Subject: Corded pool-cleaning robot for our dealers

Hello,

We injection-mould skimmers and fittings for pool builders. Their customers keep asking for a cleaning robot, so we want one of our own: a corded underwater robot that scrubs the floor, the walls and the waterline, and keeps the dirt on board. We plan 20,000 a year.

It should clean a 12 x 6 m pool, 1.5 m deep on average, in one run of three hours. Some pools go down to 5 m, so it needs IP68 at that depth. The water may be fresh or salt, from 6 to 40 °C, and the robot will lie in the sun between runs. It should filter at least 14 m³/h and hold 1 kg of wet debris.

Power comes from our existing poolside unit, which gives 29 V DC and trips at 6 A. Please stay within 130 W while cleaning. The robot must reach 16 m from the unit.

One person has to lift it out, so 10 kg dry at most. It has to stand on a 500 x 500 mm shelf, 550 mm high. Owners empty it without tools. Dealers must be able to change the cable with nothing but a screwdriver. The standard 12 mm test finger must not get through the water outlet to anything that turns.

Parts and labour together should come to about €220, tooling aside. We build our own moulds. They can have side slides, but we have no experience of collapsing cores. We have no metal shop, so metal parts must be few, and small or standard.

Please send us a design with your reasons, and tell us plainly where it falls short.

Regards,
Head of product development

# The design

## What the pool asks for

The floor is 72 m² and the walls are 36 m x 1.5 m = 54 m², together 126 m². A 310 mm brush at 15 m/min sweeps 4.7 m²/min, so one perfect pass takes 27 minutes. Three hours allow more than six passes. The robot can therefore wander and need not navigate.

The load cases are:
- **Depth:** 5 m of water is 0.049 MPa.
- **Lifting:** 9 kg of robot and 1 kg of debris, doubled for a jerk, is 200 N on the handle.
- **Wall:** the water jet must press the robot on hard enough to carry its weight under water and overcome its drag.

## Choices that set the layout

| Question | Chosen | Alternative | Why it loses |
|---|---|---|---|
| Drive | one reversing gearmotor | one per side, which could steer | a second adds 1.23 kg: 9 + 1.2 = 10.2 kg, over the limit; it also costs a motor and a seal |
| Turning | float bar set askew | steering by the tracks | needs the second motor |
| Power to the rollers | toothed tracks | gears | pulley and roller are 190 mm apart, which takes a train of gears on each side |
| Pump | axial impeller | radial wheel | 14 m³/h at 0.2 m head and 2,800 rpm gives nq of about 580, far into the axial range |
| Filter | bag on a bottom lid | basket from above | the pump and its outlet occupy the top |

The sealed motor box stands in the middle, between two 90 mm sponge rollers at 320 mm centres. Water enters through the lid, passes the bag, flows round the box and leaves at the top.

## Keeping 5 m of water out

Both motors and the board share one box, so there is one lid to seal. Its roof spans 84 mm and is 3.5 mm thick: 0.049 x 84² / (2 x 3.5²) = 14 MPa, against some 90 where glass-filled polypropylene breaks. Creep at 70 °C, and the lid, which only rests on its rim, are still to be worked out. The 3 mm gasket cord lies in a groove 2.3 mm deep, a squeeze of 23 %. Fourteen screws hold the lid, and depth presses it on harder.

Two twin-lip seals close the shafts. Half a bar is a lot for such seals, so they need an endurance test, and must give way to pressure-rated ones if they leak.

At full rating the pump motor loses 77 - 59 = 18 W and the gearmotor 34 - 19 = 15 W. To hold the air at 70 °C in 40 °C water, 0.1 m² of wall must pass 33 / (0.1 x 30) = 11 W/m²K. That is demanding, and the board's heat comes on top: if a trial shows hotter air, the motors need heat pads to the wall. Each motor has a thermal cut-out.

## One motor, four driven wheels

The gearmotor gives 3 N m at 60 rpm, and could peak at 6 N m. The roller pins are sized for that peak, the teeth and plastic hubs not yet, though the board's cap on the current holds it to 3 x 1.6 / 1.4 = 3.4 N m. Through 16 and 18 teeth the rollers turn at 53 rpm, which is 15.1 m/min.

Thrust at the sponge is 3 x 18/16 / 0.045 = 75 N. Weight under water (3.2 N) and drag (about 4 N) need far less. The rest covers losses in the tracks, bushes and sponge.

Two idlers press on the drive track's back. They raise the wrap on the pulley from 63° to 145°, about six teeth instead of three. Track pull is 3 / 0.0255 = 118 N, or 236 N at peak.

The pulley runs in the chassis on one side and on a sealed ball bearing, which sits on a spigot of the side cover, on the other. A loose hexagon joins it to the gearmotor, so the shaft carries torque only. With both runs of the track at peak pull, an 8 mm roller pin sees 2 x 236 x 5.5 / 50 = 52 MPa, before the track's preload; soft 316 yields at about 200. Keyed tubes carry torque across to the second track.

The tracks are moulded about 1 % short and stretched on, which saves a tensioner. They will relax with age. Whether the slack run then keeps its teeth must be worked out; if not, an idler has to be adjustable.

## Pump and grip on the wall

The 60 W pump motor turns a 72 mm impeller directly. I estimate 16 m³/h, still to be measured. Through the 75.6 mm outlet that is 0.99 m/s, and 4.4 kg/s x 0.99 = 4.4 N of thrust. Against about 3.2 N of weight and 4 N of drag, the rollers need a friction coefficient near 7.2 / 4.4 = 1.6 to climb. Suction under the lid adds some force. This is the tightest point of the design. The robot must climb more slowly, which cuts the drag, and carry more foam, yet still sink in salt water; how much of each has to be worked out and tried on a wall, and it costs passes.

The grille's openings are no wider than 7.7 mm at their narrowest level.

## The handle that turns the robot

Two foam-filled floats sit in a bar 200 mm above its pivots. The pivots are on a ring that locks every 18°. Set askew, the bar turns the robot each time it leaves a wall, so successive tracks differ. The arms swing 94° each way. Folded, the bar lies 3 mm below the rest pads, and the robot stands on the pads while the owner opens the lid. Lifting isn't proved: the handle's welds must hold 200 N, and the shell's four screws 50 N each.

Without collapsing cores, hollow pieces are split: the bar into halves, each arm into channel and trim, each float into housing and cap. All are welded.

## Materials and processes at 20,000 a year

| Pieces | Material | Process | What it asks of the shape |
|---|---|---|---|
| Shell, panels, covers, cap, ring, handle, float housings | ASA, for sunlight | injection moulding | draft, even walls near 2 to 3 mm |
| Chassis, bottom lid, flaps | ABS | injection moulding | slides for side features |
| Motor box, its lid, impeller, bag hoops | PP-GF30 | injection moulding | ribs, rounded corners; the solid hoops cool slowly |
| Wheels, flanges, bushes, idlers, pulley, pins, bolts, buttons | acetal, runs wet | injection moulding | cored sections |
| Bag guard | PP | injection moulding | open lattice |
| Tracks | TPU | moulded as endless loops | no cord |
| Bumpers, valves, pads; gasket | EPDM; NBR | pressed | barbs that strip from the mould |
| Roller tubes; sleeves | PVC; PVA sponge | cut from tube | constant section |
| Float cores, side float | bead foam | steam moulding | thick blocks |
| Hexagon | stainless 316 | turned and broached | bought in ready made |
| Springs | stainless 316 | coiled | bought in |
| Bag | polyester cloth | die-cut, formed, sewn | 10 mm seams |
| Board | FR4 | placed and reflowed; sockets soldered by wave | parts on one side |

Motors, seals, bearing, cable, connectors, pins and screws are bought.

The bag hoops are 236 mm wide, which is no small metal part, so they are moulded, 6 mm thick. With a full bag hung from the middle of one, and no help from its legs, the stress is 10 x 230 / 4 / 21.2 = 27 MPa and the sag about 8 mm. At 4 mm, which is enough for steel wire, it is 92 MPa, about where the plastic breaks.

## Cable and current

Running current at the motors is 3.2 + 1.4 = 4.6 A at 24 V, or 110 W. With the cable's loss that is 4.0 A from the 29 V supply, or 117 W. The 18 m cable of 2 x 1.5 mm² drops 0.41 Ω x 4.0 A = 1.6 V, which leaves enough to pulse both motors down to 24 V. Uncapped, the drive peaks at 3 A and the supply gives 5.6 A. That is under its trip but over the board's 5 A fuse, and it is 162 W. The board therefore caps the drive at 1.6 A: 4.8 A x 24 V = 115 W, or 123 W and 4.2 A with the cable's loss. The other 7 W are for a warm cable and the board's own losses.

A coiled guard protects the cable where it leaves the robot.

## Assembly and service

1. Build the motor box, fit the impeller and test the box for leaks through the cable's bore.
2. Screw box and bag guard into the chassis; add pulley and idlers.
3. Lift in the rollers, loop on the tracks, then push in the bushes.
4. Fit panels, shell, side float and side covers.
5. Fit handle and ring, cap, cable and impeller cover.
6. Clip in the lid with its bag.

To change the cable, a dealer removes two screws from the impeller cover and two from the plug.

## Check against the brief

The model that follows doesn't have the changes to grip yet, and they hold up its release.

| Target | Verdict |
|---|---|
| 12 x 6 m in three hours | to be tested: time for six passes, fewer with slow climbing, but the path is left to chance |
| Walls and waterline | missed on the jet alone, which needs a friction coefficient of 1.6; what suction adds is to be tested |
| IP68 at 5 m | to be tested: shaft seals; the box's creep and its lid are still to be worked out |
| 6 to 40 °C, three hours | to be tested: heat from the box |
| Sunlight | to be tested: exposed housings are ASA |
| Fresh or salt water | to be tested: metal in the water is 316, even the springs, at a slightly higher price, as 304 can pit in salt; so can 316 in warm crevices, which calls for a long soak. Sea water lifts 8.7 x 0.025 = 0.2 kg more, which leaves 0.1 kg to sink the robot |
| 14 m³/h | to be tested: estimate 16 |
| 1 kg of debris | to be tested with wet leaves: the bag holds just under 4 litres, so 1 kg must pack to 0.26 kg a litre and still let the water through |
| 29 V, 6 A, 130 W | 6 A met in cleaning, 130 W to be measured: 117 W and 4.0 A when steady, 123 W and 4.2 A with the drive at its cap, before the board's losses; the board must cap the pump's current too; starting the pump is to be tested |
| 16 m reach | met: 18 m, and 16 m out and 5 m down is 16.8 m in a straight line |
| 10 kg | met: about 9 kg, without the floating cable; the handle's strength is to be tested |
| 500 x 500 x 550 mm | met with the ring in a notch next to square: 482 x 468 mm with the handle fallen to its stop, 478 mm high with it upright; with the ring turned further, the fallen handle can overhang the shelf |
| Test finger | met: 7.7 mm against 12 mm, and the impeller is 26 mm below the grille |
| Emptying without tools | met: finger clips; the cable guard must be bent aside, and the ring set within 27° of square |
| Cable change | met: four screws |
| No collapsing cores | met: hollow pieces are split and welded |
| Few, small metal parts | met: the hexagon and springs are small, and the rest is standard; the bag hoops are moulded |
| €220 | not costed, which must be done before release; one gearmotor, no tensioners, and clips and welds serve it |

design.py (build123d, millimetres) builds the pieces and their assembly, and ends with product, the parts list, where each made piece names the folder of its shop programs. Its other words: bodies: what moves as one, the first standing still; joins: how the copies of a body hold; joints: a tree, each at 0 in the pose drawn; after: joints that move first; holds_by: the pair that keeps a setting, or hand, or load; stops: copies that meet at the end of a range; couples: gears, screws, belts and cables; rolls: how it runs on the floor; springs: their two ends; cables: drawn only; order: each copy with the way it comes from, and how far; show: about six seconds of the product at work; along: threaded on before the wire is fixed; in_place: wound, tied or threaded where it sits; yearly: how many are made in a year; spec: the ratings, loads, sizes and flows of such a product; drives: what moves each axis; tools: tool points with their payload. Part 1 of 3:

FILE: design.py
"""Corded robotic pool cleaner: two foam rollers on tracks, a sealed motor box, a filter bag and a float handle.
Sizes are measured in the robot's own frame: X along the rollers, Y to its rear, Z away from the surface that it cleans.
ROBOT stands it in the product's frame, where it travels along x."""

from functools import cache
from math import asin, atan2, copysign, cos, degrees, hypot, pi, radians, sin, sqrt, tan

from build123d import *


# Moulding and screws
DRAFT = 0.6
SLOPE = tan(radians(DRAFT))
PILOT, CLEAR, BOSS_D = 3.3, 4.8, 9  # for 4.2 thread-forming screws
SMALL_PILOT, SMALL_CLEAR, SMALL_BOSS_D = 2.3, 3.2, 6.5  # for 2.9 thread-forming screws
LEAD_IN = 0.7
CORNER_R, ROOT_R = 1.2, 0.7  # inside corners between walls, and at the roots of ribs
SHUT_OFF = 4  # lean of faces where the mould's halves meet
DIRECTOR_H, DIRECTOR_W, SHEAR = 0.3, 0.5, 0.15  # ultrasonic welds: a ridge on ASA, a shear joint on acetal (a side); drawn as moulded, sunk in the mate

# Skin of the body: level ellipses (height, half axis along X, half axis along Y)
SKIN = [(58, 640, 207), (78, 550, 200), (97, 470, 192), (122, 378, 179), (149, 299, 164), (170, 249, 151), (186, 212, 141), (200, 172, 131), (211, 124, 124)]
SKIN_WALL, DECK_Z, DECK_WALL = 3, 211, 2.7
SIDE_X, SIDE_WALL, SIDE_ROUND = 205, 2.5, 4
LIP_Z, SEAM_X, SEAM_LEAN, SEAM_GAP = 99, 194, 0.17, 0.5
CREASE_Y, CREASE_Z, CREASE_RISE = 179, 123, 0.27
SHELL_SCREWS = [(sx * 151, sy * 141) for sx in (1, -1) for sy in (1, -1)]
SHELL_SEAT_Z, WELL_D, WELL_FLOOR = 129, 12, 2.7
PANEL_Y, PANEL_WALL = 105, 2.5  # inner edge of the shelf over each roller
SKIRT_GAP, SKIRT_LAP, ARCH_GAP = 0.15, 6, 0.3  # the shell's skirts lap the chassis's side walls
COVER_TIP_Z, COVER_FOOT_Z, COVER_FOOT_Y, COVER_KNEE_Z, COVER_TUCK, COVER_RIB_X = 60, 38, 174, 54, 4, 196.5
COVER_RIB_Z, SPIGOT_RIB_X = (78, 108), 188
COVER_VENT_X, COVER_VENT_W = 187, 4
PILOT_SLOT = 1  # one of a cover's two pilots is oblong
BUMPER_Y, BUMPER_Z, BUMPER_W, BUMPER_PIN_D, TAB_T = 187, 50, 12, 4, 4

# Rollers and tracks
ROLLER_Y, ROLLER_Z, FOAM_D, FOAM_L = 160, 45, 90, 310
TUBE_D, TUBE_WALL, KEY_W, KEY_H, FOAM_BORE = 60, 2.5, 3, 2.4, 58
TRACK_X, TRACK_W, TRACK_T, PITCH = 161, 22, 3.5, 10
TRACK_SHORT = 1  # a track is moulded for wheels this much smaller in radius, so that it runs taut
TOOTH_H, TOOTH_ROOT, TOOTH_TIP, TRACK_START = 3, 5, 3, 1.3
LUG_H, LUG_ROOT, LUG_TIP, LUG_ROUND = 7, 8, 6, 2
WHEEL_TEETH, PULLEY_TEETH = 18, 16
WHEEL_R, PULLEY_R = (teeth * PITCH / 2 / pi for teeth in (WHEEL_TEETH, PULLEY_TEETH))
WHEEL_FLANGE_D, FLANGE_X, FLANGE_T = 76, 183.5, 2
AXLE_D, AXLE_L, AXLE_X, BUSH_D = 8, 40, 156.5, 16
DRIVE_Z, IDLER_Y, IDLER_Z, POST_D = 147, 64, 141, 34
IDLER_D, IDLER_L, IDLER_PLAY = 50, 27, 0.4
HEX_AF, HEX_X, HEX_L, HEX_CHAMFER = 14, 140, 34, 1.4
HEX_FLOAT, JOURNAL_D, JOURNAL_PLAY, JOURNAL_X = 0.25, 22, 0.3, 165  # the pulley's hub runs in the chassis, and the hexagon floats in the hub
BEARING_BORE, BEARING_D, BEARING_W, BEARING_X = 17, 26, 5, 181  # 6803
FLOOD_R, FLOOD_D, FLOOD_ANGLE = 17, 7, 60  # the rollers flood and drain through their wheels and flanges

# Chassis
WALL_IN, WALL_OUT, END_IN, END_OUT, LEADER_Y, LEADER_D = 154, 157.6, 105, 108.6, 107.2, 7.4
SILL_Z, WAIST_Z, WING_Z = 14.5, 98, 126.5
BRIDGE_Y, RAIL_Z, BRIDGE_Z, RIB = 113, 25, 65, 2.9
ARM_X, ARM_RIM_X, ARM_HUB_X, POST_X, POST_BOSS_X = 186.5, 193.5, 195, 189, 190
DRAINS, DRAIN_D, STEM_D = [(y, 47) for y in (58, -58)], 30, 4
CLIP_Y, CLIP_Z, WINDOW_H, FINGER_Y = (14, 28), 29, 10, 11.5
BOX_KEY_X, BOX_KEY_Y = 153.5, 5
PEGS, PEG_L = [(y, 80) for y in (20, -20)], 20
MOUNTS, MOUNT_Z = [(sx * 147.5, sy * 54) for sx in (1, -1) for sy in (1, -1)], 70

# Motor box
BOX_X, BOX_Y, BOX_R, BOX_WALL, ROOF_Z = 130, 42, 6, 3.5, 179
RIM, RIM_T, RIM_GAP, LID_T, HUMP_X, HUMP_Y, HUMP_Z = 16, 4, 13.5, 3.5, 52, 35, 86
GROOVE_IN, GROOVE_W, GROOVE_H, CORD_D = 2, 3.8, 2.3, 3
LID_SCREWS = [(x, sy * 53) for x in (-110, -55, 0, 55, 110) for sy in (1, -1)] + [(sx * 141, y) for sx in (1, -1) for y in (20, -20)]
LID_BOSS_Z = 112
GEAR_X, GEAR_HOLES, GEAR_PAD_X, GEAR_PILOT_D = 129, [(su * 24.75, sv * 24.75) for su in (1, -1) for sv in (1, -1)], 133.5, 16  # four M4 on a circle of 70
SHOULDER_D, SHOULDER_HEAD_D = 5, 10
GEAR_SHAFT_D, GEAR_FLAT, GEAR_SHAFT_X = 10, 4, 153.3
PUMP_Z, PUMP_EAR_R, PUMP_EAR_T, PUMP_PILOT_D = 176, 39, 5, 22
PUMP_SHAFT_D, PUMP_END_D, PUMP_FLAT, PUMP_END_Z = 8, 6, 2.4, 216
SEAL_D, SEAL_W, DRIVE_SEAL_X, PUMP_SEAL_Z = 19, 7, 132, 183
SEAL_GRIP, SEAL_LEAD = 0.2, 1.2
CABLE_R, CABLE_ANGLE, CABLE_D = 65, 193, 10
CABLE_X, CABLE_Y = CABLE_R * cos(radians(CABLE_ANGLE)), CABLE_R * sin(radians(CABLE_ANGLE))
PLUG_Z, PLUG_BORE, PLUG_T, PLUG_EARS, PLUG_RING_Z = 192, 24, 5, (18, -18), -6
NOSE_D, NOSE_FLAT, SOCKET_D, SOCKET_FLAT, SOCKET_L = 11, 4.5, 16, 7, 13  # M16 x 1, with a flat
GUARD_OD, GUARD_WIRE, GUARD_L = 15, 1.5, 121
SACHET_X, SACHET_L, SACHET_W, SACHET_H = 90, 44, 26, 20
BOARD_X, BOARD_Z, BOARD_L, BOARD_W, BOARD_T, BOARD_NOTCH = -86, 165, 80, 72, 1.6, (7, 6)
BOARD_HOLES = [(-35, 31), (-35, -31), (35, -31), (2, 31)]
BOARD_SOCKETS, SOCKET_H = {"J1": (-8.5, 29), "J2": (-33, 16), "J3": (-32.5, -16)}, 16.5
SOCKET_PINS = {"J1": (5, 1.7), "J2": (3.96, 1.7), "J3": (3, 1.02)}  # pitch and hole of JST NV, JST VH and Molex Micro-Fit 3.0: no lead fits another's socket
SOCKET_PEGS, SOCKET_PEG_D = [(side * 4.5, 1.96) for side in (1, -1)], 1.27  # Micro-Fit 43650-0215
IMPELLER_Z, IMPELLER_D, HUB_D, BLADE_ARC, BLADE_LEAD, BLADE_Z, BLADE_T = 196.5, 72, 14, 96, 56, 9, 2.6

# Bottom lid and bag
LID_Z, BAG_X, BAG_Y, CLOTH, SEAM = 12, 127, 98, 0.5, 10
BEAD_Z, BEAD_OUT, BAG_RIM_Z, BAG_RIM_T = 29, 3, 35, 2.1
HOOD_X, HOOD_Y, HOOD_Z, HOOD_WALL, HOOD_GAP = 128.5, 34, 60, 2.2, 0.25
INLET_X, INLET_Y, THROAT_Z = (-30, 102), (56, 76), 40
HINGE_Y, HINGE_Z, HINGE_D, FLAP_OPEN = 82, 41, 3, 65
HOOP_X, HOOP_Y, HOOP_Z, HOOP_R, HOOP_D = 115, 82, 163, 15, 6
SADDLE_Z, SADDLE_R, HEM_Z, ELASTIC_D = 64, 8, 15, 3
GUARD_X = 139.2

# Handle ring and what holds it
RING_ANGLE, RING_FOOT_R, RING_TOP_R, RING_Z, RING_TOP_Z, RING_WALL, JOURNAL_R = 9, 124, 112, 211.3, 239.7, 3, 100
INDEX_R, INDEX_Z, NOTCHES = (92, 95), 220, 20
CAP_Z, CAP_SEAT_Z, CAP_FLOOR_Z, CAP_SCREW_R = 240, 247.5, 250, 68
CAP_PROFILE = [(111.5, 241.8), (109.5, 246.4), (103.5, 251.5), (92, 256.5), (80.5, 259.5)]
CAP_SCREW_ANGLES, OUTLET_SCREW_ANGLES = (45, 135, 225, 315), (90, 270)
BLEED_D, CAP_BLEED_R = 3, 85.3
SHELL_SPRUE, SHELL_SPRUE_D = (0, 50), 6.5
PAD_R, PAD_HALF, PAD_H, PAD_FLOOR, PAD_STEM_R, PAD_STEM_ANGLE = (90, 103), 27, 19, 2.5, 93.3, 14
OUTLET_R, DUCT_R, DUCT_Z, GRILLE_Z, CROWN_Z = 80, 38, 203, 252, 265
GRILLE_HUB, GRILLE_RINGS, GRILLE_T = 21.4, (41, 60.6), 2.1  # no opening is wider than 8

# Handle
PIVOT_Z, TILT, ARM_L = 227, 23, 200
SWING = 94  # there the arms lie on the shell, and the bar is below the rest pads
LUG_X, LUG_R, PIVOT_D, EYE_D, TRUNNION_D, TRUNNION_X = (112, 128), 12.5, 13, 14.8, 17.6, 138.5
ARM_IN, ARM_OUT, TRIM_X, ARM_EYE_R, ARM_FLARE, ARM_WALL = 139, 150, 154, 15, 3.5, 2.4
ARM_BLEEDS = [(side * 19, 148.5) for side in (1, -1)]
PIN_TIP_X, PIN_SEAT_X, PIN_HEAD_X, PIN_HEAD_D, PIN_BORE, PIN_SLIT = 107.5, 125.5, 145, 18, 8.2, 3
BUTTON_D, BUTTON_X, BUTTON_FOOT_X, BUTTON_TRAVEL = 18.4, 153, 141.5, 6
BOLT_T, BOLT_H, BOLT_HEAD_T, FORK_H, FORK_CATCH_X = 3, 5, 4, 4, 149.5
BAR_R, BAR_WALL, BAND_R, BAND_SEAT_R = 48, 2.8, 50, 47.3
BAND_DRAFT = 0.9  # the band's outside, and the arm's end that is welded to it
GRIP_X, GRIP_Z, GRIP_ROUND, GRIP_BLEND, GRIP_WAIST, WAIST_X = 65, 20, 0.038, 22, 3.5, 72
FLOAT_R, FLOAT_X, FLOAT_END_X, FLOAT_WALL, FLOAT_TRAVEL = 44.7, (105, 217), 223, 2.2, 32
CORE_X, CORE_NOSE_D = 189, 32  # leaves the robot about 0.3 kg of weight under water
SLOT_Z, SLOT_W, GUIDE_X, SLIT_X = -13, 9, (145, 153), (73, 122)
LATCH_X, LATCH_W, LATCH_D, LATCH_NECK_D, LATCH_TOP, LATCH_FLOOR, LATCH_TRAVEL = 117, 17, 13.6, 7.6, 44.35, 30.35, 4

CUT, KEEP = Mode.SUBTRACT, Mode.INTERSECT


# Sketches and features that many pieces share. "on" is the plane that they are measured in.

def outline(*points, r=0):
    with BuildSketch() as shape:
        Polygon(*points, align=None)
        if r:
            fillet(shape.vertices(), r)
    return shape.sketch


def both_sides(half, r=0):
    """An outline that is symmetric about its upright axis."""
    return outline(*half, *((-u, v) for u, v in half[::-1]), r=r)


def rectangle(u, v, r=0):
    """Spans are (from, to), or one number for plus and minus."""
    (u0, u1), (v0, v1) = (sorted(s) if isinstance(s, tuple) else (-s, s) for s in (u, v))
    return outline((u0, v0), (u1, v0), (u1, v1), (u0, v1), r=r)


def sector(radii, half, about=0):
    """Part of a ring, half degrees to each side of the direction about."""
    with BuildSketch() as shape:
        Circle(radii[1])
        Circle(radii[0], mode=CUT)
        Polygon((0, 0), *(polar(2 * radii[1], about + half * k / 2) for k in range(-2, 3)), align=None, mode=KEEP)
    return shape.sketch


def polar(r, angle):
    return r * cos(radians(angle)), r * sin(radians(angle))


def pulled(sketch, start, end, on=Plane.XY, draft=DRAFT, mode=Mode.ADD):
    """Extrudes a sketch from start to end; the draft narrows it toward end."""
    body = extrude(sketch, abs(end - start), dir=(0, 0, 1), taper=draft, mode=Mode.PRIVATE)
    add(on.offset(start).location * (body if end > start else body.mirror(Plane.XY)), mode=mode)


def revolved(profile, on=Plane.XY, mode=Mode.ADD):
    """Revolves a sketch, or a list of (radius, height), about the plane's normal."""
    section = Plane.XZ.location * (outline(*profile) if isinstance(profile, list) else profile)
    add(on.location * revolve(section, Axis.Z, mode=Mode.PRIVATE), mode=mode)


def boss(d, start, end, at=(0, 0), on=Plane.XY, draft=DRAFT, bore=0, mode=Mode.ADD):
    """A round boss, d across at start. With a bore it is a tube, drafted inside too."""
    lean = abs(end - start) * tan(radians(draft))
    profile = [(bore / 2, start), (d / 2, start), (d / 2 - lean, end), (bore and bore / 2 + lean, end)]
    revolved(profile, Plane(on.from_local_coords(at), on.x_dir, on.z_dir), mode)


def hole(d, start, end, at=(0, 0), on=Plane.XY, draft=0):
    boss(d, start, end, at, on, draft, mode=CUT)


def lead_in(d, mouth, way, at=(0, 0), on=Plane.XY):
    """Chamfers the mouth of a bore that runs in along way, 1 or -1."""
    hole(d + 2 * LEAD_IN, mouth, mouth + way * (LEAD_IN + 0.3), at, on, 45)


def blend(body, radius, **where):
    """Rounds the inside corners of body: all, or those whose middles lie at x, y, z or r (from Z), each a size or (from, to), to either side of the origin."""
    def picked(middle):
        place = {"x": abs(middle.X), "y": abs(middle.Y), "z": abs(middle.Z), "r": hypot(middle.X, middle.Y)}
        return all(span[0] < place[key] < span[1] if isinstance(span, tuple) else abs(place[key] - span) < 0.05 for key, span in where.items())

    normals = {}
    for face in body.faces():
        for edge in face.edges().filter_by(lambda e: picked(e @ 0.5)):
            normals.setdefault(edge, []).append(face.normal_at(edge @ 0.5))
    fillet([edge for edge, n in normals.items() if n[0].get_angle(n[-1]) > 30 and body.part.is_inside(edge @ 0.5 + (n[0] - n[-1]) * 0.02)], radius)


def director(edges, normal):
    """An energy director along edges that lie in a weld face."""
    ridge = outline((0, -DIRECTOR_W / 2), (DIRECTOR_H, 0), (0, DIRECTOR_W / 2))
    add([sweep(Plane(edge @ 0, normal, edge % 0).location * ridge, edge, mode=Mode.PRIVATE) for edge in edges])


def barbed_stem(wall):
    """A rubber stem that hangs from z = 0 and catches behind a wall."""
    neck = -wall - 0.1
    revolved([(0, 0), (STEM_D / 2, 0), (STEM_D / 2, neck), (STEM_D / 2 + 0.7, neck), (1.2, neck - 4), (0, neck - 4)])


def grooves(teeth, radius, start, end, r=0):
    """Cuts a drum's grooves for the track's teeth; they widen toward the free end."""
    root, rim = radius - TRACK_T / 2 - TOOTH_H - 0.2, radius
    with PolarLocations(0, teeth):
        pulled(outline((root - 0.2, -1.9), (rim, -3.5), (rim, 3.5), (root - 0.2, 1.9), r=r), end, start, mode=CUT)


# The skin, and the planes that part it into shell, end panels and side covers

@cache
def skin(inset=0, sunk=0):
    """The body's outer form, or what lies inset inside it. sunk flattens its front and back only."""
    with BuildPart() as body:
        for z, a, b in SKIN[:-1] if sunk else SKIN:
            with BuildSketch(Plane.XY.offset(z - 0.9 * inset)):
                Ellipse(a * (1 + 0.02 * sunk) - 0.65 * inset, b - sunk - 0.65 * inset)
        loft()
    return body.part


def seam_x(z):
    return SEAM_X - SEAM_LEAN * max(z - LIP_Z, 0)


def crease_z(y):
    return CREASE_Z + CREASE_RISE * (CREASE_Y - abs(y))


def between_seams(gap=0):
    side = [(seam_x(z) - gap, z) for z in (0, LIP_Z, 300)]
    return outline(*side, *((-x, z) for x, z in side[::-1]))


def under_crease(drop=0, floor=0):
    return outline((-260, floor), (260, floor), *((y, crease_z(y) - drop) for y in (260, 0, -260)))


def leaning(at_waist, z, way):
    """A drafted face of the chassis, which stands out most at the waist."""
    return at_waist + way * SLOPE * abs(z - WAIST_Z)


def plug_way():
    """Lets the cable's plug, and a driver for its screws, down to the motor box."""
    return sector((DUCT_R - 8, OUTLET_R - 1), 22, CABLE_ANGLE)


def skirt(top, bottom, thick, span):
    face = leaning(WALL_IN, top, 1) - SKIRT_GAP
    with PolarLocations(0, 2):
        pulled(rectangle((face - thick, face), span), top, bottom)


def make_upper_shell():
    with BuildPart() as skirts:  # close the suction chamber: they lap the side walls, and stand on the panels' shelves
        skirt(DECK_Z - 6, DECK_Z - 46, 2, PANEL_Y - 4)
        add(skin(SKIN_WALL + SKIRT_LAP), mode=CUT)
        for side in (1, -1):
            skirt(DECK_Z - 27, CREASE_Z, 2.4, (side * (PANEL_Y - SKIRT_LAP), side * CREASE_Y))
    with BuildPart() as keep:
        pulled(between_seams(SEAM_GAP), -250, 250, Plane.XZ, 0)
        pulled(under_crease(), -250, 250, Plane.YZ, 0, CUT)
        with Locations(*SHELL_SCREWS):
            boss(WELL_D + 5, SHELL_SEAT_Z, 180, draft=-DRAFT)
    with BuildPart() as room:
        add(skin(SKIN_WALL))
        fillet(room.edges().group_by(Axis.Z)[-1], SKIN_WALL)
        add(skirts.part, mode=CUT)
        with Locations(*SHELL_SCREWS):
            boss(WELL_D + 5, SHELL_SEAT_Z, 180, draft=-DRAFT, mode=CUT)
    with BuildPart() as neck:  # index rim, the wall that shuts on the cap, screw posts and the sprue's stub under the cap
        boss(2 * INDEX_R[1], DECK_Z, INDEX_Z, bore=2 * INDEX_R[0])
        boss(2 * OUTLET_R + 5, DECK_Z, CAP_SEAT_Z, bore=2 * OUTLET_R)
        boss(SHELL_SPRUE_D, DECK_Z, CAP_SEAT_Z, SHELL_SPRUE)
        with Locations(*(polar(CAP_SCREW_R, a) for a in CAP_SCREW_ANGLES + OUTLET_SCREW_ANGLES)):
            boss(BOSS_D + 1, DECK_Z, CAP_SEAT_Z)
    with BuildPart() as shell:
        add(skin())
        add(keep.part, mode=KEEP)
        add(room.part, mode=CUT)
        blend(shell, ROOT_R, x=(WALL_IN - 3, WALL_IN - 0.3), z=(150, DECK_Z))
        blend(shell, ROOT_R, x=(WALL_IN, WALL_IN + 2), z=(150, DECK_Z))
        add(neck.part)
        with Locations(*SHELL_SCREWS):
            hole(WELL_D, SHELL_SEAT_Z + WELL_FLOOR, 180, draft=-DRAFT)
        blend(shell, CORNER_R, z=DECK_Z)
        blend(shell, CORNER_R, z=SHELL_SEAT_Z + WELL_FLOOR)
        notch = both_sides([(BOLT_HEAD_T / 2 + 0.5, DECK_Z + CORNER_R + 0.1), (BOLT_HEAD_T / 2 + 0.6, INDEX_Z + 1)], ROOT_R)
        with PolarLocations(0, NOTCHES, RING_ANGLE):
            pulled(notch, INDEX_R[0] - 1, INDEX_R[1] + 1, Plane.YZ, 0, CUT)
        with Locations(*SHELL_SCREWS):
            hole(CLEAR, SHELL_SEAT_Z, SHELL_SEAT_Z + WELL_FLOOR)
        with Locations(*(polar(CAP_SCREW_R, a) for a in CAP_SCREW_ANGLES + OUTLET_SCREW_ANGLES)):
            hole(PILOT, CAP_SEAT_Z - 17, CAP_SEAT_Z)
            hole(5, DECK_Z - DECK_WALL, CAP_SEAT_Z - 19, draft=DRAFT)
        blend(shell, ROOT_R, z=(CAP_SEAT_Z - 20, CAP_SEAT_Z - 16))
        hole(2 * DUCT_R + 8, DECK_Z - 5, DECK_Z + 1)
        pulled(plug_way(), DECK_Z - 5, DECK_Z + 1, draft=0, mode=CUT)
    return shell.part


PANEL_SUNK = 2
PANEL_SCREWS = [p for p in SHELL_SCREWS if p[1] > 0]


def make_end_panel():
    """The skirt over a roller, with a shelf that closes the filter chamber."""
    with BuildPart() as keep:
        pulled(under_crease(floor=LIP_Z), -250, 250, Plane.YZ, 0)
        pulled(between_seams(SEAM_GAP), -250, -PANEL_Y, Plane.XZ, 0, KEEP)
    with BuildPart() as rib:  # behind the skirt
        pulled(rectangle(0.95, (125, 205)), 140, LIP_Z)
        pulled(outline((130, crease_z(130)), (200, LIP_Z + 1), (200, 140)), -2, 2, Plane.YZ, 0, KEEP)
    with BuildPart() as room:
        add(skin(PANEL_WALL, PANEL_SUNK))
        pulled(under_crease(PANEL_WALL), -250, 250, Plane.YZ, 0, KEEP)
        fillet(room.edges().sort_by(SortBy.LENGTH)[-2:], PANEL_WALL)  # inside the crease
        with Locations(*PANEL_SCREWS):
            boss(WELL_D + 11, WING_Z, 150, draft=-DRAFT, mode=CUT)
        with GridLocations(50, 0, 6, 1):
            add(rib.part, mode=CUT)
    with BuildPart() as panel:
        add(skin(0, PANEL_SUNK))
        add(keep.part, mode=KEEP)
        add(room.part, mode=CUT)
        with Locations(*PANEL_SCREWS):
            hole(WELL_D + 6, SHELL_SEAT_Z, 145, draft=-DRAFT)
            hole(CLEAR, WING_Z, SHELL_SEAT_Z)
        blend(panel, 0.5, z=SHELL_SEAT_Z)
        blend(panel, CORNER_R, x=(135, 170), y=(125, 155))
    return panel.part


def cover_foot(depth):
    """The side cover's tucked-in lower edge, depth inside its outer face."""
    return [(SIDE_X - depth - COVER_TUCK, COVER_FOOT_Z), (SIDE_X - depth, COVER_KNEE_Z), (SIDE_X - depth, COVER_TIP_Z)]


def cover_seam(top):
    """The rim's free edge, from its leaning end up the seam."""
    return [(SIDE_X - TAB_T, COVER_TIP_Z), (SEAM_X, COVER_TIP_Z + (SIDE_X - TAB_T - SEAM_X) * tan(radians(SHUT_OFF))), (SEAM_X, LIP_Z), (seam_x(top), top)]


def side_edge(body):
    """The arch in which the skin meets the flat side."""
    return body.faces().filter_by(Plane.YZ).sort_by(Axis.X)[-1].edges().filter_by_position(Axis.Z, COVER_TIP_Z, DECK_Z)


def cover_ribs(half):
    low, high = COVER_RIB_Z
    return [rectangle(reach + half, (z - half, z + half)) for z, reach in ((low, 165), (high, 145))] + [rectangle((y - half, y + half), COVER_RIB_Z) for y in (-105, -35, 35, 105)]


def spigot_ribs(half):
    """They carry the track's pull from the bearing's spigot to the posts, the grid and the crown."""
    return [rectangle(IDLER_Y - POST_D / 2 - 0.5, (DRIVE_Z - 3 - half, DRIVE_Z - 3 + half)), rectangle(half, (COVER_RIB_Z[1] + 0.5 - half, DECK_Z))]


def crown_vent(mode):
    pulled(rectangle(COVER_VENT_W / 2, (DECK_Z - 30, DECK_Z)), seam_x(DECK_Z), COVER_VENT_X, Plane.YZ, 3, mode)


def side_cover(driven):
    """On the driven side it carries the bumpers and the pulley's bearing."""
    inside, keeper = SIDE_X - SIDE_WALL, WALL_OUT + IDLER_L + 2 * IDLER_PLAY
    with BuildPart() as room:
        add(skin(SKIN_WALL))
        pulled(rectangle((100, inside), 250), 0, 250, draft=0, mode=KEEP)
        fillet(side_edge(room), SIDE_ROUND - SIDE_WALL)
    with BuildSketch() as oblong:
        with Locations((IDLER_Y, IDLER_Z)):
            SlotCenterToCenter(PILOT_SLOT, POST_D - 0.7)
    with BuildPart() as fittings:
        pulled(outline(*cover_foot(0), *cover_foot(SIDE_WALL)[::-1]), -COVER_FOOT_Y, COVER_FOOT_Y, Plane.XZ, 0)
        for side in (1, -1):
            boss(11, inside - 1, ARM_HUB_X + 2.8, (side * ROLLER_Y, ROLLER_Z), Plane.YZ, bore=7.5)  # keeps the bush in
            if driven:
                pulled(rectangle((side * COVER_FOOT_Y, side * (BUMPER_Y + 8)), (COVER_KNEE_Z, COVER_TIP_Z)), SIDE_X - TAB_T, SIDE_X, Plane.YZ, 0)
                pulled(rectangle((side * (BUMPER_Y - 8), side * (BUMPER_Y + 8)), (BUMPER_Z - 7, COVER_KNEE_Z)), SIDE_X - TAB_T, SIDE_X, Plane.YZ, 0)
                hole(BUMPER_PIN_D - 0.06, SIDE_X - TAB_T, SIDE_X, (side * BUMPER_Y, BUMPER_Z), Plane.YZ)
    with BuildPart() as ribs:
        for side in (1, -1):
            boss(POST_D + 4.8, inside, keeper, (side * IDLER_Y, IDLER_Z), Plane.YZ)  # pilots on the post and keeps an idler on
        hole(POST_D - 0.7, inside, keeper, (-IDLER_Y, IDLER_Z), Plane.YZ, -DRAFT)
        pulled(oblong.sketch, inside, keeper, Plane.YZ, -DRAFT, CUT)
        for side in (1, -1):
            boss(15, inside, POST_BOSS_X, (side * IDLER_Y, IDLER_Z), Plane.YZ)
        if driven:
            boss(BEARING_BORE + 2.8, inside, BEARING_X + BEARING_W, (0, DRIVE_Z), Plane.YZ)  # the bearing's spigot
            boss(BEARING_BORE - 0.04, BEARING_X + BEARING_W, BEARING_X + 0.6, (0, DRIVE_Z), Plane.YZ, 0)
            boss(BEARING_BORE - 0.04, BEARING_X + 0.6, BEARING_X, (0, DRIVE_Z), Plane.YZ, 45)
            for rib in spigot_ribs(0.9):
                pulled(rib, inside, SPIGOT_RIB_X, Plane.YZ)
            hole(13.6, BEARING_X, inside, (0, DRIVE_Z), Plane.YZ, DRAFT)
        for rib in cover_ribs(0.8):
            pulled(rib, inside, COVER_RIB_X, Plane.YZ)
        pulled(rectangle(COVER_FOOT_Y, (COVER_RIB_Z[0] - 5, DECK_Z + 5)), inside, inside + 0.5, Plane.YZ, 0)
        blend(ribs, ROOT_R, x=inside)
        add(skin(SKIN_WALL / 2), mode=KEEP)
    with BuildPart() as cover:
        add(skin())
        pulled(rectangle((100, SIDE_X), 250), 0, 250, draft=0, mode=KEEP)
        fillet(side_edge(cover), SIDE_ROUND)
        pulled(outline((SIDE_X + 1, COVER_TIP_Z), *cover_seam(220), (SIDE_X + 1, 220)), -250, 250, Plane.XZ, 0, KEEP)
        add(room.part, mode=CUT)
        add([fittings.part, ribs.part])
        crown_vent(CUT)
        for side in (1, -1):
            hole(10, SIDE_X, POST_BOSS_X + SIDE_WALL, (side * IDLER_Y, IDLER_Z), Plane.YZ, DRAFT)
            hole(CLEAR, POST_BOSS_X, SIDE_X, (side * IDLER_Y, IDLER_Z), Plane.YZ)
    return cover.part


def make_right_cover():
    return side_cover(True)


def make_left_cover():
    return side_cover(False)


BUMPER_FORK_Z, BUMPER_WIDEST = -11, -14


def make_corner_bumper():
    """A forked shoe that straddles the right cover's tab; its origin is the pin."""
    top = COVER_TIP_Z - BUMPER_Z - 0.2
    with BuildPart() as bumper:
        pulled(outline((-10, top), (-10, BUMPER_WIDEST), (3, -26), (12, -25), (14.5, BUMPER_WIDEST), (11.5, top), r=1.5), -BUMPER_W / 2, BUMPER_W / 2, Plane.YZ, 0)
        pulled(rectangle((-12, 8.2), (-7.2, top)), -TAB_T / 2 - 0.1, TAB_T / 2 + 0.1, Plane.YZ, 0, CUT)
        pulled(outline((-1.5, BUMPER_FORK_Z), (1.5, BUMPER_FORK_Z), (3.5, -30), (-3.5, -30)), -20, 20, Plane.XZ, 0, CUT)
        hole(BUMPER_PIN_D - 0.2, -BUMPER_W / 2, BUMPER_W / 2, on=Plane.YZ)
    return bumper.part


# Chassis

def chassis_room():
    """Between the side walls."""
    side = [(leaning(WALL_IN, z, 1), z) for z in (0, WAIST_Z, DECK_Z)]
    return outline(*side, *((-x, z) for x, z in side[::-1]))


def roller_bay(side):
    """The room for a roller, between the arms that carry it."""
    pulled(rectangle(ARM_X + 0.4, (side * (BRIDGE_Y - 1), side * 300), 2), 0, WAIST_Z, mode=CUT)


def hem_rib(bag, wall):
    """Keeps the bag's elastic under the lid's bead; its slanted foot leads the lid in."""
    edge, foot = bag + 2 * CLOTH + 0.1, SILL_Z + 1.5
    with BuildPart() as rib:
        pulled(rectangle(4, (wall, wall + 2.5)), WAIST_Z, foot)
        pulled(rectangle(1.5, (edge, wall + 2)), WAIST_Z, foot)
        blend(rib, ROOT_R)
        pulled(outline((edge, foot), (edge + 6.2, foot), (edge, BEAD_Z)), -4, 4, Plane.YZ, 0, CUT)
    return rib.part


def wall_corner(end):
    """Where an end wall runs into a side wall, from the waist up or down to end."""
    with BuildPart() as corner:
        pulled(rectangle((WALL_IN, WALL_IN + 2.5), (END_IN - 3, END_OUT + 3)), WAIST_Z, end)
        pulled(rectangle((WALL_IN - 4, WALL_IN + 2), (END_IN, END_OUT)), WAIST_Z, end)
        blend(corner, CORNER_R)
        mirror(about=Plane.XZ)
    return corner.part


def make_chassis():
    with BuildPart() as arch:
        pulled(outline((PANEL_Y - 0.5, WING_Z), (PANEL_Y - 1.4, DECK_Z), (1.4 - PANEL_Y, DECK_Z), (0.5 - PANEL_Y, WING_Z)), WALL_IN - 1, WALL_OUT, Plane.YZ, 0)
        crown = section(skin(SKIN_WALL + ARCH_GAP), Plane.YZ.offset(WALL_OUT), mode=Mode.PRIVATE)
        extrude(crown, 10, both=True, mode=KEEP)
    with BuildPart() as arm:  # half of a side's bridge, with the arm that carries a roller's bush
        low, high = RAIL_Z + 0.5, BRIDGE_Z - 0.5
        pulled(outline((BRIDGE_Y - 2, low), (BRIDGE_Y + 8, low), (ROLLER_Y, ROLLER_Z - 14.5), (ROLLER_Y, ROLLER_Z + 14.5), (BRIDGE_Y + 8, high), (BRIDGE_Y - 2, high)), ARM_X - 1, ARM_X + 3, Plane.YZ)
        boss(30, ARM_X - 1, ARM_X + 3, (ROLLER_Y, ROLLER_Z), Plane.YZ)
        pulled(rectangle((BRIDGE_Y - 3, BRIDGE_Y + 1), (RAIL_Z, BRIDGE_Z)), WALL_OUT, ARM_X + 3, Plane.YZ)
        pulled(rectangle((-2, BRIDGE_Y + 1), (RAIL_Z, RAIL_Z + RIB)), WALL_OUT, ARM_X + 3, Plane.YZ)
        with BuildPart(mode=Mode.PRIVATE) as gussets:
            for z in (ROLLER_Z, BRIDGE_Z - RIB / 2):
                pulled(rectangle((80, BRIDGE_Y), (z - RIB / 2, z + RIB / 2)), WALL_OUT, ARM_X + 3, Plane.YZ)
            pulled(outline((WALL_OUT, 81), (ARM_X + 3, BRIDGE_Y - 6), (ARM_X + 3, BRIDGE_Y), (WALL_OUT, BRIDGE_Y)), 0, WAIST_Z, draft=0, mode=KEEP)
        add(gussets.part)
        blend(arm, ROOT_R, x=(WALL_OUT + 5, ARM_X - 5))
        for lean in (1, -1):
            pulled(outline(*((y, ROLLER_Z + lean * z) for y, z in ((BRIDGE_Y - 2, 16), (ROLLER_Y - 5, 7), (ROLLER_Y - 5, 9.5), (BRIDGE_Y - 2, 18.5)))), ARM_X + 3, ARM_RIM_X, Plane.YZ)
        boss(BUSH_D + 6, ARM_X + 3, ARM_HUB_X, (ROLLER_Y, ROLLER_Z), Plane.YZ)
        blend(arm, 0.5, x=ARM_X + 3, y=(BRIDGE_Y + 5, 200))
        hole(BUSH_D, ARM_X - 1, ARM_HUB_X, (ROLLER_Y, ROLLER_Z), Plane.YZ)
        lead_in(BUSH_D, ARM_HUB_X, -1, (ROLLER_Y, ROLLER_Z), Plane.YZ)
        pulled(rectangle((ROLLER_Y - 4.4, ROLLER_Y + 4.4), (RAIL_Z, ROLLER_Z)), ARM_HUB_X, ARM_X - 1, Plane.YZ, mode=CUT)
        boss(POST_D, WALL_OUT, POST_X, (IDLER_Y, IDLER_Z), Plane.YZ, bore=POST_D - 5.6)
        chamfer(arm.edges().filter_by(lambda e: abs(e.center().X - POST_X) < 0.01 and e.length > pi * (POST_D - 2)), LEAD_IN)
        boss(BOSS_D, WALL_OUT, POST_BOSS_X, (IDLER_Y, IDLER_Z), Plane.YZ)
    wing = SHELL_SCREWS[0][1] + 2
    top = [(y, crease_z(y) - PANEL_WALL) for y in (END_OUT - 0.5, END_IN + 0.5)]  # the panel's shelf lies on the end wall
    with BuildPart() as side_wall:
        half = [(wing, SILL_Z), (wing, WAIST_Z), (wing - 0.4, WING_Z), (END_OUT - 0.3, WING_Z), *top, (PANEL_Y - 2, top[1][1])]
        pulled(both_sides(half), WALL_IN - 1, WALL_OUT, Plane.YZ, 0)
        add([arch.part, arm.part, arm.part.mirror(Plane.XZ)])
        blend(side_wall, CORNER_R, x=WALL_OUT, y=(0, PANEL_Y - 5), z=(WAIST_Z, DECK_Z))
        blend(side_wall, ROOT_R, x=WALL_OUT, z=(0, BRIDGE_Z + 1))
        for y, z in DRAINS:
            with Locations(Pos(0, y, z)):
                for about in (45, 135, 225, 315):
                    pulled(sector((5.5, DRAIN_D / 2), 34, about), WALL_OUT, WALL_IN - 1, Plane.YZ, mode=CUT)
                hole(STEM_D, WALL_IN - 1, WALL_OUT, on=Plane.YZ)
        pulled(rectangle(CLIP_Y[1] + 0.5, (CLIP_Z, CLIP_Z + WINDOW_H)), WALL_OUT, WALL_IN - 1, Plane.YZ, mode=CUT)
        pulled(rectangle(FINGER_Y, (0, RAIL_Z)), WALL_OUT, WALL_IN - 1, Plane.YZ, mode=CUT)  # widens the lid's finger well
        for side in (1, -1):
            hole(PILOT + 0.2, POST_BOSS_X, WALL_IN - 1, (side * IDLER_Y, IDLER_Z), Plane.YZ, DRAFT)
            roller_bay(side)
        pulled(chassis_room(), -200, 200, Plane.XZ, 0, CUT)
    with BuildPart() as fork:  # takes the motor box's key
        pulled(rectangle((BOX_KEY_X - 5.5, WALL_IN + 1), BOX_KEY_Y + 3), WAIST_Z, WAIST_Z + RIM_T + 3)
        pulled(both_sides([(BOX_KEY_Y + 0.05, WAIST_Z), (BOX_KEY_Y + 0.1, WAIST_Z + RIM_T), (BOX_KEY_Y + 1.5, WAIST_Z + RIM_T + 3)]), BOX_X, WALL_OUT, Plane.YZ, 0, CUT)
    end_rib, side_rib = hem_rib(BAG_Y, END_IN), hem_rib(BAG_X, WALL_IN)
    with BuildPart() as chassis:
        with PolarLocations(0, 2):
            add(side_wall.part)
            faces = [(leaning(END_OUT, z, -1), z) for z in (SILL_Z, WAIST_Z)] + top + [(leaning(END_IN, z, 1), z) for z in (WAIST_Z, SILL_Z)]
            pulled(outline(*faces), -WALL_IN - 1.5, WALL_IN + 1.5, Plane.YZ, 0)
            with Locations(*((x, 0) for x in (-105, -35, 35, 105))):
                add(end_rib)
            with Locations(*((0, y) for y in (-77, 77))):
                add(Rot(0, 0, -90) * side_rib)
            add([fork.part, wall_corner(SILL_Z), wall_corner(WING_Z)])
        boss(LEADER_D, WAIST_Z, SILL_Z, (0, LEADER_Y), draft=0.5)  # leads the melt up from the sprue
        for at in PEGS:
            boss(BOSS_D, WALL_OUT, WALL_OUT + PEG_L, at, Plane.YZ, bore=4.5)
        boss(JOURNAL_D + 6, WALL_OUT, JOURNAL_X, (0, DRIVE_Z), Plane.YZ)  # the pulley's inner bearing, wetted by the pool
        blend(chassis, ROOT_R, x=WALL_OUT, y=(0, IDLER_Y / 2), z=(BRIDGE_Z, DECK_Z))
        hole(JOURNAL_D + JOURNAL_PLAY, JOURNAL_X, WALL_IN - 1, (0, DRIVE_Z), Plane.YZ, DRAFT)
        lead_in(JOURNAL_D + JOURNAL_PLAY, JOURNAL_X, -1, (0, DRIVE_Z), Plane.YZ)
        with Locations(*SHELL_SCREWS):
            boss(BOSS_D + 0.5, WAIST_Z, WING_Z)
            hole(PILOT, WAIST_Z, WING_Z)
        for x, y in MOUNTS:
            boss(BOSS_D, WAIST_Z, MOUNT_Z, (x, y))
            pulled(rectangle((x, copysign(WALL_IN + 1.5, x)), (y - 1.7, y + 1.7)), WAIST_Z, MOUNT_Z)
            hole(PILOT, MOUNT_Z, WAIST_Z, (x, y))
    return chassis.part


def make_drain_valve():
    """An umbrella that lies on the outside of the wall at z = 0; suction shuts it."""
    with BuildPart() as valve:
        revolved([(0, 2.2), (4, 2.2), (DRAIN_D / 2 + 3, 1), (DRAIN_D / 2 + 3, 0), (0, 0)])
        barbed_stem(WALL_OUT - leaning(WALL_IN, DRAINS[0][1], 1))
    return valve.part


LINING_X, LINING_Z, LINING_PLAY = (188.5, SIDE_X - SIDE_WALL - 0.2), 119, 0.6


def float_back(mode):
    """What the right cover takes up: its tucked-in wall, and its ribs."""
    foot, knee, _ = cover_foot(SIDE_X - LINING_X[1])
    pulled(outline((foot[0], 0), foot, knee, (knee[0], 250), (250, 250), (250, 0)), -250, 250, Plane.XZ, 0, mode)
    for rib in cover_ribs(0.8 + LINING_PLAY):
        pulled(rib, COVER_RIB_X - LINING_PLAY, LINING_X[1], Plane.YZ, -SHUT_OFF, mode)
    pulled(spigot_ribs(0.9 + LINING_PLAY)[1], SPIGOT_RIB_X - LINING_PLAY, LINING_X[1], Plane.YZ, -SHUT_OFF, mode)


def make_side_float():
    """Offsets the gearmotor's weight under water. It sits on two pegs, fills the drive track's loop and lines the right cover, which shuts it in."""
    foot, sill = COVER_FOOT_Z + 0.5, BRIDGE_Z + 2
    lining = [(79, foot), (79, sill - 1), (180, sill - 1), (166, 97), (148, LINING_Z)]
    loop = [(78, foot + 0.5), (78, sill), (122, sill), (122, 74), (79, 91), (62, 99), (42, 105), (30, 114)]
    with BuildPart() as block:
        pulled(both_sides(lining, 3), LINING_X[1], LINING_X[0], Plane.YZ, 1)
        pulled(both_sides(loop, 2), LINING_X[0], WALL_OUT, Plane.YZ, 1)
        float_back(CUT)
        for y, z in DRAINS:
            pulled(rectangle((y - copysign(21, y), 2 * y), (0, z + 21), 8), WALL_OUT, WALL_OUT + 11, Plane.YZ, 1, CUT)
        for at in PEGS:
            hole(BOSS_D + 0.1, WALL_OUT, WALL_OUT + PEG_L + 1, at, Plane.YZ, DRAFT)
            lead_in(BOSS_D + 0.1, WALL_OUT, 1, at, Plane.YZ)
    return block.part


# Rollers and tracks

def make_foam_sleeve():
    with BuildPart() as sleeve:
        boss(FOAM_D, -FOAM_L / 2, FOAM_L / 2, draft=0, bore=FOAM_BORE)
    return sleeve.part


def make_roller_tube():
    with BuildPart() as tube:
        with BuildSketch():
            Circle(TUBE_D / 2)
            Circle(TUBE_D / 2 - TUBE_WALL, mode=CUT)
            with PolarLocations(TUBE_D / 2 - TUBE_WALL, 4):
                Rectangle(2 * KEY_H, KEY_W)
        extrude(amount=FOAM_L / 2, both=True)
    return tube.part


WHEEL_HUB_D, WHEEL_WEB, WHEEL_SPIGOT, AXLE_BORE = 13, 2.5, 20, 7.9


def flood_holes(wall):
    with PolarLocations(FLOOD_R, 6, FLOOD_ANGLE):
        hole(FLOOD_D, 0, wall)


def air_vents(mode):
    """From the top of the tube into two of the drum's grooves."""
    with PolarLocations(0, 2, FLOOD_ANGLE):
        for end, draft in ((TRACK_X - FOAM_L / 2, -DRAFT), (-4, SHUT_OFF)):
            pulled(rectangle((WHEEL_R - TRACK_T / 2 - TOOTH_H + 0.3, TUBE_D / 2 - TUBE_WALL), 1.5), 0, end, draft=draft, mode=mode)


def make_roller_wheel():
    """z = 0 is the end of the tube; the track runs on the toothed drum."""
    bore, drum = TUBE_D / 2 - TUBE_WALL, WHEEL_R - TRACK_T / 2
    start, end, rim = TRACK_X - FOAM_L / 2 - 0.3, FLANGE_X - FOAM_L / 2, WHEEL_FLANGE_D / 2
    with BuildPart() as wheel:
        boss(2 * bore - 0.8, 0, -WHEEL_SPIGOT, bore=2 * bore - 5.6)
        chamfer(wheel.edges().group_by(Axis.Z)[0].sort_by(SortBy.RADIUS)[-1], LEAD_IN)
        revolved([(0, 0), (rim, 0), (rim - 0.08, start), (drum + 3, start), (drum + 2.9, WHEEL_WEB), (0, WHEEL_WEB)])
        blend(wheel, 0.3, z=0)  # within the tube's bore
        with PolarLocations(0, 8, 22.5):  # crush ribs take up the scatter of the tube's bore
            pulled(outline((-0.7, 0), (0.7, 0), (0.3, 3 - WHEEL_SPIGOT), (-0.3, 3 - WHEEL_SPIGOT)), bore - 1.5, bore + 0.04, Plane.YZ, 0)
        with PolarLocations(0, 4):
            pulled(rectangle((bore - 4, bore + 1), KEY_W / 2 + 0.35), -WHEEL_SPIGOT, 0, mode=CUT)
        hole(2 * rim - 4.6, start, WHEEL_WEB, draft=DRAFT)
        boss(2 * drum + 0.1, WHEEL_WEB, end, bore=2 * drum - 10)
        boss(WHEEL_HUB_D + 1, -1.5, end - 5)
        boss(WHEEL_HUB_D, end - 5, end + FLANGE_T + 0.4)
        with PolarLocations(0, 6, FLOOD_ANGLE - 30):
            pulled(rectangle((5.5, drum - 4.2), 1), WHEEL_WEB, end - 8)
        blend(wheel, ROOT_R, z=(WHEEL_WEB + 2, end - 9), r=(0, drum - 1))
        blend(wheel, 0.5, z=WHEEL_WEB)
        grooves(WHEEL_TEETH, WHEEL_R, start, end, ROOT_R)
        flood_holes(WHEEL_WEB)
        air_vents(CUT)
        hole(AXLE_BORE, AXLE_X - FOAM_L / 2, end + FLANGE_T + 1)
        lead_in(AXLE_BORE, end + FLANGE_T + 0.4, -1)
    return wheel.part


def make_wheel_flange():
    with BuildPart() as flange:
        boss(66, 0, FLANGE_T)
        boss(WHEEL_HUB_D + 4.5, 0, -4.8)
        hole(WHEEL_HUB_D + 0.1, -4.8, 0.4, draft=DRAFT)
        hole(WHEEL_HUB_D - 0.12 - 2 * SHEAR, 0.4, FLANGE_T)  # shear joint on the wheel's hub
        lead_in(WHEEL_HUB_D, -4.8, 1)
        flood_holes(FLANGE_T)
    return flange.part


def make_roller_bush():
    """z = 0 is the arm's outer face."""
    inner, r, bore = FLANGE_X + FLANGE_T + 0.8 - ARM_HUB_X, BUSH_D / 2 - 0.06, AXLE_D / 2 + 0.15
    with BuildPart() as bush:
        revolved([(bore, inner + 0.5), (bore + 0.5, inner), (r - 0.5, inner), (r, inner + 0.5), (r, 0), (10, 0), (9.9, 2.5), (bore + 0.12, 2.5)])
    return bush.part


def track_path(wheels, out=0):
    """The line round wheels (y, z, pitch radius; negative where they press on the track's back), out outside the pitch line."""
    def heading(a, b):
        return atan2(b[1] - a[1], b[0] - a[0]) - asin((b[2] - a[2]) / hypot(b[0] - a[0], b[1] - a[1]))

    def on(wheel, way):
        return wheel[0] + (wheel[2] + out) * sin(way), wheel[1] - (wheel[2] + out) * cos(way)

    edges = []
    for a, b, c in zip(wheels, wheels[1:] + wheels[:1], wheels[2:] + wheels[:2]):
        arrive, leave = heading(a, b), heading(b, c)
        edges.append(Edge.make_line(on(a, arrive), on(b, arrive)))
        edges.append(Edge.make_tangent_arc(on(b, arrive), (cos(arrive), sin(arrive)), on(b, leave)))
    return Wire(edges)


def moulded(wheels):
    """The smaller wheels that a track is moulded for."""
    return [(y, z, r - copysign(TRACK_SHORT, r)) for y, z, r in wheels]


def track(wheels):
    """95 Shore A, toothed inside and lugged outside; drawn flat, x along the robot's Y and y along its Z."""
    # Drawn at its free length, sunk in the wheels that stretch it; a maker moulds it round
    count, short, half = round(track_path(wheels).length / PITCH), moulded(wheels), TRACK_T / 2
    path = track_path(short)
    places = [Location(path @ t, degrees(atan2((path % t).Y, (path % t).X))) for k in range(count) for t in [k / count + TRACK_START / path.length]]
    with BuildSketch() as lug:
        Polygon((-LUG_ROOT / 2, 0), (-LUG_TIP / 2, -half - LUG_H), (LUG_TIP / 2, -half - LUG_H), (LUG_ROOT / 2, 0), align=None)
        fillet(lug.vertices().group_by(Axis.Y)[0], LUG_ROUND)
    with BuildPart() as belt:
        with BuildSketch():
            add(Face(track_path(short, half)))
            add(Face(track_path(short, -half)), mode=CUT)
            with Locations(*places):
                Polygon((-TOOTH_ROOT / 2, half - 0.4), (TOOTH_ROOT / 2, half - 0.4), (TOOTH_TIP / 2, half + TOOTH_H), (-TOOTH_TIP / 2, half + TOOTH_H), align=None)
            with Locations(*places[::2]):
                add(lug.sketch)
        extrude(amount=TRACK_W)
    return belt.part


ROLLER_WHEELS = [(-ROLLER_Y, ROLLER_Z, WHEEL_R), (ROLLER_Y, ROLLER_Z, WHEEL_R)]
IDLER_PITCH_R = IDLER_D / 2 + LUG_H + TRACK_T / 2
DRIVE_WHEELS = ROLLER_WHEELS + [(IDLER_Y, IDLER_Z, -IDLER_PITCH_R), (0, DRIVE_Z, PULLEY_R), (-IDLER_Y, IDLER_Z, -IDLER_PITCH_R)]


def make_drive_track():
    return track(DRIVE_WHEELS)


def make_plain_track():
    return track(ROLLER_WHEELS)


PULLEY_BORE, PULLEY_FLANGE_D, PULLEY_BACK, PULLEY_HUB, PULLEY_SEAT = 36, 60, -2.8, -11, 7
PULLEY_END, PULLEY_FLOOR = FLANGE_X - TRACK_X, HEX_X + HEX_L + 0.3 - TRACK_X
PULLEY_WEB = JOURNAL_X + 0.5 - TRACK_X


def make_drive_pulley():
    """z = 0 is the track's inner edge."""
    drum, floor = PULLEY_R - TRACK_T / 2, PULLEY_FLOOR
    with BuildPart() as pulley:
        boss(PULLEY_FLANGE_D, PULLEY_BACK, -0.3)
        boss(2 * drum + 0.1, -0.3, PULLEY_END)
        grooves(PULLEY_TEETH, PULLEY_R, -0.3, PULLEY_END, ROOT_R)
        blend(pulley, 0.4, z=0.3)
        hole(PULLEY_BORE, PULLEY_END, PULLEY_WEB + 2.5, draft=DRAFT)
        hole(PULLEY_BORE, PULLEY_BACK, PULLEY_WEB, draft=DRAFT)
        boss(JOURNAL_D, PULLEY_WEB, floor + 2.5)
        boss(JOURNAL_D, PULLEY_WEB, PULLEY_HUB)
        chamfer(pulley.edges().group_by(Axis.Z)[0], LEAD_IN)
        with PolarLocations(0, 8, 180 / PULLEY_TEETH):
            pulled(rectangle((9.8, PULLEY_BORE / 2 + 0.6), 1), PULLEY_WEB + 2.5, floor)
        blend(pulley, CORNER_R, z=PULLEY_WEB)
        blend(pulley, ROOT_R, z=(PULLEY_WEB + 2, floor - 1), r=(0, PULLEY_BORE / 2 + 0.5))
        with BuildSketch(mode=Mode.PRIVATE) as socket:
            RegularPolygon(HEX_AF / 2 + HEX_FLOAT, 6, major_radius=False)
            fillet(socket.vertices(), 2 * HEX_FLOAT)
        pulled(socket.sketch, floor - PULLEY_SEAT, floor, draft=0, mode=CUT)  # the straight seat carries the torque
        pulled(socket.sketch, floor - PULLEY_SEAT, PULLEY_HUB, draft=-DRAFT, mode=CUT)
    return pulley.part

def make_pulley_flange():
    """Closes the pulley and carries its outer bearing; z = 0 is the pulley's end."""
    seat, spigot = BEARING_X - FLANGE_X, PULLEY_BORE / 2
    with BuildPart() as flange:
        boss(PULLEY_FLANGE_D, 0, 2.5)
        revolved([(0, 0), (spigot + SHEAR, 0), (spigot + SHEAR, -1.5), (spigot - 0.05, -1.8), (spigot - 0.05, -3), (spigot - 0.8, seat - 2), (0, seat - 2)])  # a shear joint, and its pilot
        hole(BEARING_D - 0.06, 2.5, seat)
        lead_in(BEARING_D - 0.5, 2.5, -1)
        with PolarLocations((BEARING_D / 2 + spigot) / 2, 24):
            hole(2, seat - 2, 0)
        hole(BEARING_D - 3, seat, seat - 2)
    return flange.part


def make_idler():
    length, bore = IDLER_L, POST_D / 2 + 0.25
    lean = length * SLOPE
    with BuildPart() as idler:
        revolved([(bore, LEAD_IN), (bore + LEAD_IN, 0), (IDLER_D / 2, 0), (IDLER_D / 2 - lean, length), (IDLER_D / 2 - 2.3 + lean, length), (IDLER_D / 2 - 2.3, 2.2), (bore + 2, 2.2), (bore + 1.7, length), (bore - lean, length)])
    return idler.part


def flatted(d, flat):
    """A shaft's section with one flat, flat from its axis."""
    with BuildSketch() as shape:
        Circle(d / 2)
        with Locations((flat + d / 2, 0)):
            Rectangle(d, d, mode=CUT)
    return shape.sketch


HEX_BORE, HEX_FLAT, HEX_END_D = GEAR_SHAFT_D + 0.06, GEAR_FLAT + 0.03, HEX_AF - 0.5


def make_hexagon_drive():
    corner = HEX_END_D / 2 + HEX_CHAMFER
    with BuildPart() as hexagon:
        with BuildSketch():
            RegularPolygon(HEX_AF / 2, 6, major_radius=False)
            add(flatted(HEX_BORE, HEX_FLAT), mode=CUT)
        extrude(amount=HEX_L)
        revolved([(0, 0), (HEX_END_D / 2, 0), (corner, HEX_CHAMFER), (corner, HEX_L - HEX_CHAMFER), (HEX_END_D / 2, HEX_L), (0, HEX_L)], mode=KEEP)
        hole(HEX_BORE + 2 * LEAD_IN, 0, HEX_BORE / 2, draft=45)
    return hexagon.part



def box_outline(out):
    return rectangle(BOX_X + out, BOX_Y + out, BOX_R + out)


def rim_outline(inset=0):
    return rectangle(BOX_X + RIM - inset, BOX_Y + RIM - inset, RIM - inset)


BOARD_POSTS = [(BOARD_X + x, -y) for x, y in BOARD_HOLES]
PLUG_SCREWS = [(CABLE_X, CABLE_Y + y) for y in PLUG_EARS]


def seal_seat(floor, on):
    """Grips a shaft seal's rubber case, behind a lead-in of 20 degrees."""
    hole(SEAL_D - SEAL_GRIP, floor, floor + SEAL_W, on=on)
    hole(SEAL_D - SEAL_GRIP, floor + SEAL_W, floor + SEAL_W + SEAL_LEAD, on=on, draft=-20)


def make_motor_box():
    top, rim_top = ROOF_Z + BOX_WALL, WAIST_Z + RIM_T
    with BuildPart() as box:
        pulled(rim_outline(), WAIST_Z, rim_top + 6)
        pulled(rim_outline(2.2), rim_top + 6, rim_top, mode=CUT)
        pulled(rectangle((BOX_X, BOX_X + RIM + 1), RIM_GAP), rim_top + 6, rim_top, mode=CUT)  # lets the slide through under the seal's boss
        pulled(box_outline(BOX_WALL), WAIST_Z, top)
        fillet(box.edges().group_by(Axis.Z)[-1], 5)
        blend(box, CORNER_R, z=rim_top)
        with Locations(*LID_SCREWS):
            boss(BOSS_D - 0.6, rim_top, LID_BOSS_Z)
        with GridLocations(27.5, 2 * BOX_Y + RIM + 1, 9, 2):
            pulled(rectangle(1.1, RIM / 2 - 2.2), rim_top, rim_top + 6)
        for x, y in MOUNTS:
            with Locations(Pos(x, y) * Rot(0, 0, degrees(atan2(y - copysign(BOX_Y, y), x - copysign(BOX_X, x))))):
                pulled(rectangle((-11, 0), 5), WAIST_Z, rim_top)
                boss(10.8, WAIST_Z, rim_top)
        with PolarLocations(0, 2):  # keys set the box in line with the pulley
            pulled(rectangle((BOX_X + RIM - 1, BOX_KEY_X), BOX_KEY_Y), WAIST_Z, rim_top)
        with Locations(Pos(0, 0, DRIVE_Z)):
            boss(SEAL_D + 6, BOX_X + 1, DRIVE_SEAL_X + SEAL_W + SEAL_LEAD, on=Plane.YZ)
            for at in GEAR_HOLES:
                boss(SHOULDER_HEAD_D + 1, BOX_X + 1, GEAR_PAD_X, at, Plane.YZ)
        boss(SEAL_D + 6, top, PUMP_SEAL_Z + SEAL_W + SEAL_LEAD)
        with PolarLocations(PUMP_EAR_R, 4, 45):
            boss(BOSS_D - 0.6, top, PLUG_Z)
        boss(PLUG_BORE + 6, top, PLUG_Z, (CABLE_X, CABLE_Y))
        with Locations(*PLUG_SCREWS):
            boss(BOSS_D, top, PLUG_Z)
        blend(box, CORNER_R, z=top)
        blend(box, ROOT_R, x=(BOX_X + 2, BOX_X + 4), z=(DRIVE_Z - 14, DRIVE_Z + 14))
        with BuildPart(mode=CUT) as room:
            pulled(box_outline(0), WAIST_Z, ROOF_Z)
            fillet(room.edges().group_by(Axis.Z)[-1], 1.5)
        for y in {y for y, _ in GEAR_HOLES}:  # square seats for the gearmotor's flange
            with GridLocations(0, 7.4, 1, 2):
                pulled(rectangle((GEAR_X, BOX_X + 1), (y - 0.8, y + 0.8)), DRIVE_Z - 29, ROOF_Z + 1, draft=0)
        boss(PUMP_PILOT_D + 5, ROOF_Z, PUMP_Z, bore=PUMP_PILOT_D)
        lead_in(PUMP_PILOT_D, PUMP_Z, 1)
        boss(PLUG_BORE + 6, ROOF_Z, PUMP_Z, (CABLE_X, CABLE_Y))
        with Locations(*PLUG_SCREWS):
            boss(BOSS_D, ROOF_Z, PUMP_Z + 0.5)
        with PolarLocations(PUMP_EAR_R, 4, 45):
            boss(BOSS_D, ROOF_Z, PUMP_Z)
            hole(PILOT, PUMP_Z, PUMP_Z + 12.5)
        with Locations(*BOARD_POSTS):
            boss(SMALL_BOSS_D, ROOF_Z, BOARD_Z)
            hole(SMALL_PILOT, BOARD_Z, ROOF_Z - 1)
        blend(box, ROOT_R, z=ROOF_Z, x=(0, BOX_X - 5), r=(PUMP_PILOT_D / 2 + 1, BOX_X))
        with Locations((CABLE_X, CABLE_Y)):  # carries the cable's socket, and clocks it by its flat
            pulled(flatted(SOCKET_D + 0.2, SOCKET_FLAT + 0.1), PUMP_Z, ROOF_Z, draft=0, mode=CUT)
        hole(PUMP_SHAFT_D + 4, ROOF_Z, PUMP_SEAL_Z)
        seal_seat(PUMP_SEAL_Z, Plane.XY)
        hole(PLUG_BORE + 0.15, PLUG_Z, ROOF_Z, (CABLE_X, CABLE_Y), draft=DRAFT)
        boss(PLUG_BORE + 1.6, PLUG_Z, PLUG_Z - 2, (CABLE_X, CABLE_Y), draft=22, mode=CUT)
        with Locations(*PLUG_SCREWS):
            hole(PILOT, PLUG_Z - 12, PLUG_Z)
        with Locations(Pos(0, 0, DRIVE_Z)):
            hole(GEAR_PILOT_D, GEAR_X, DRIVE_SEAL_X, on=Plane.YZ)
            seal_seat(DRIVE_SEAL_X, Plane.YZ)
            for at in GEAR_HOLES:
                hole(SHOULDER_D + 0.3, GEAR_X, GEAR_PAD_X, at, Plane.YZ)
        with BuildSketch(Plane.XY.offset(WAIST_Z)):
            add(box_outline(GROOVE_IN + GROOVE_W))
            add(box_outline(GROOVE_IN), mode=CUT)
        extrude(amount=GROOVE_H, mode=CUT)
        blend(box, 0.4, z=WAIST_Z + GROOVE_H)
        with Locations(*LID_SCREWS):
            hole(PILOT + 0.1, WAIST_Z, LID_BOSS_Z, draft=DRAFT)
        with Locations(*MOUNTS):
            hole(CLEAR, WAIST_Z, rim_top)
    return box.part
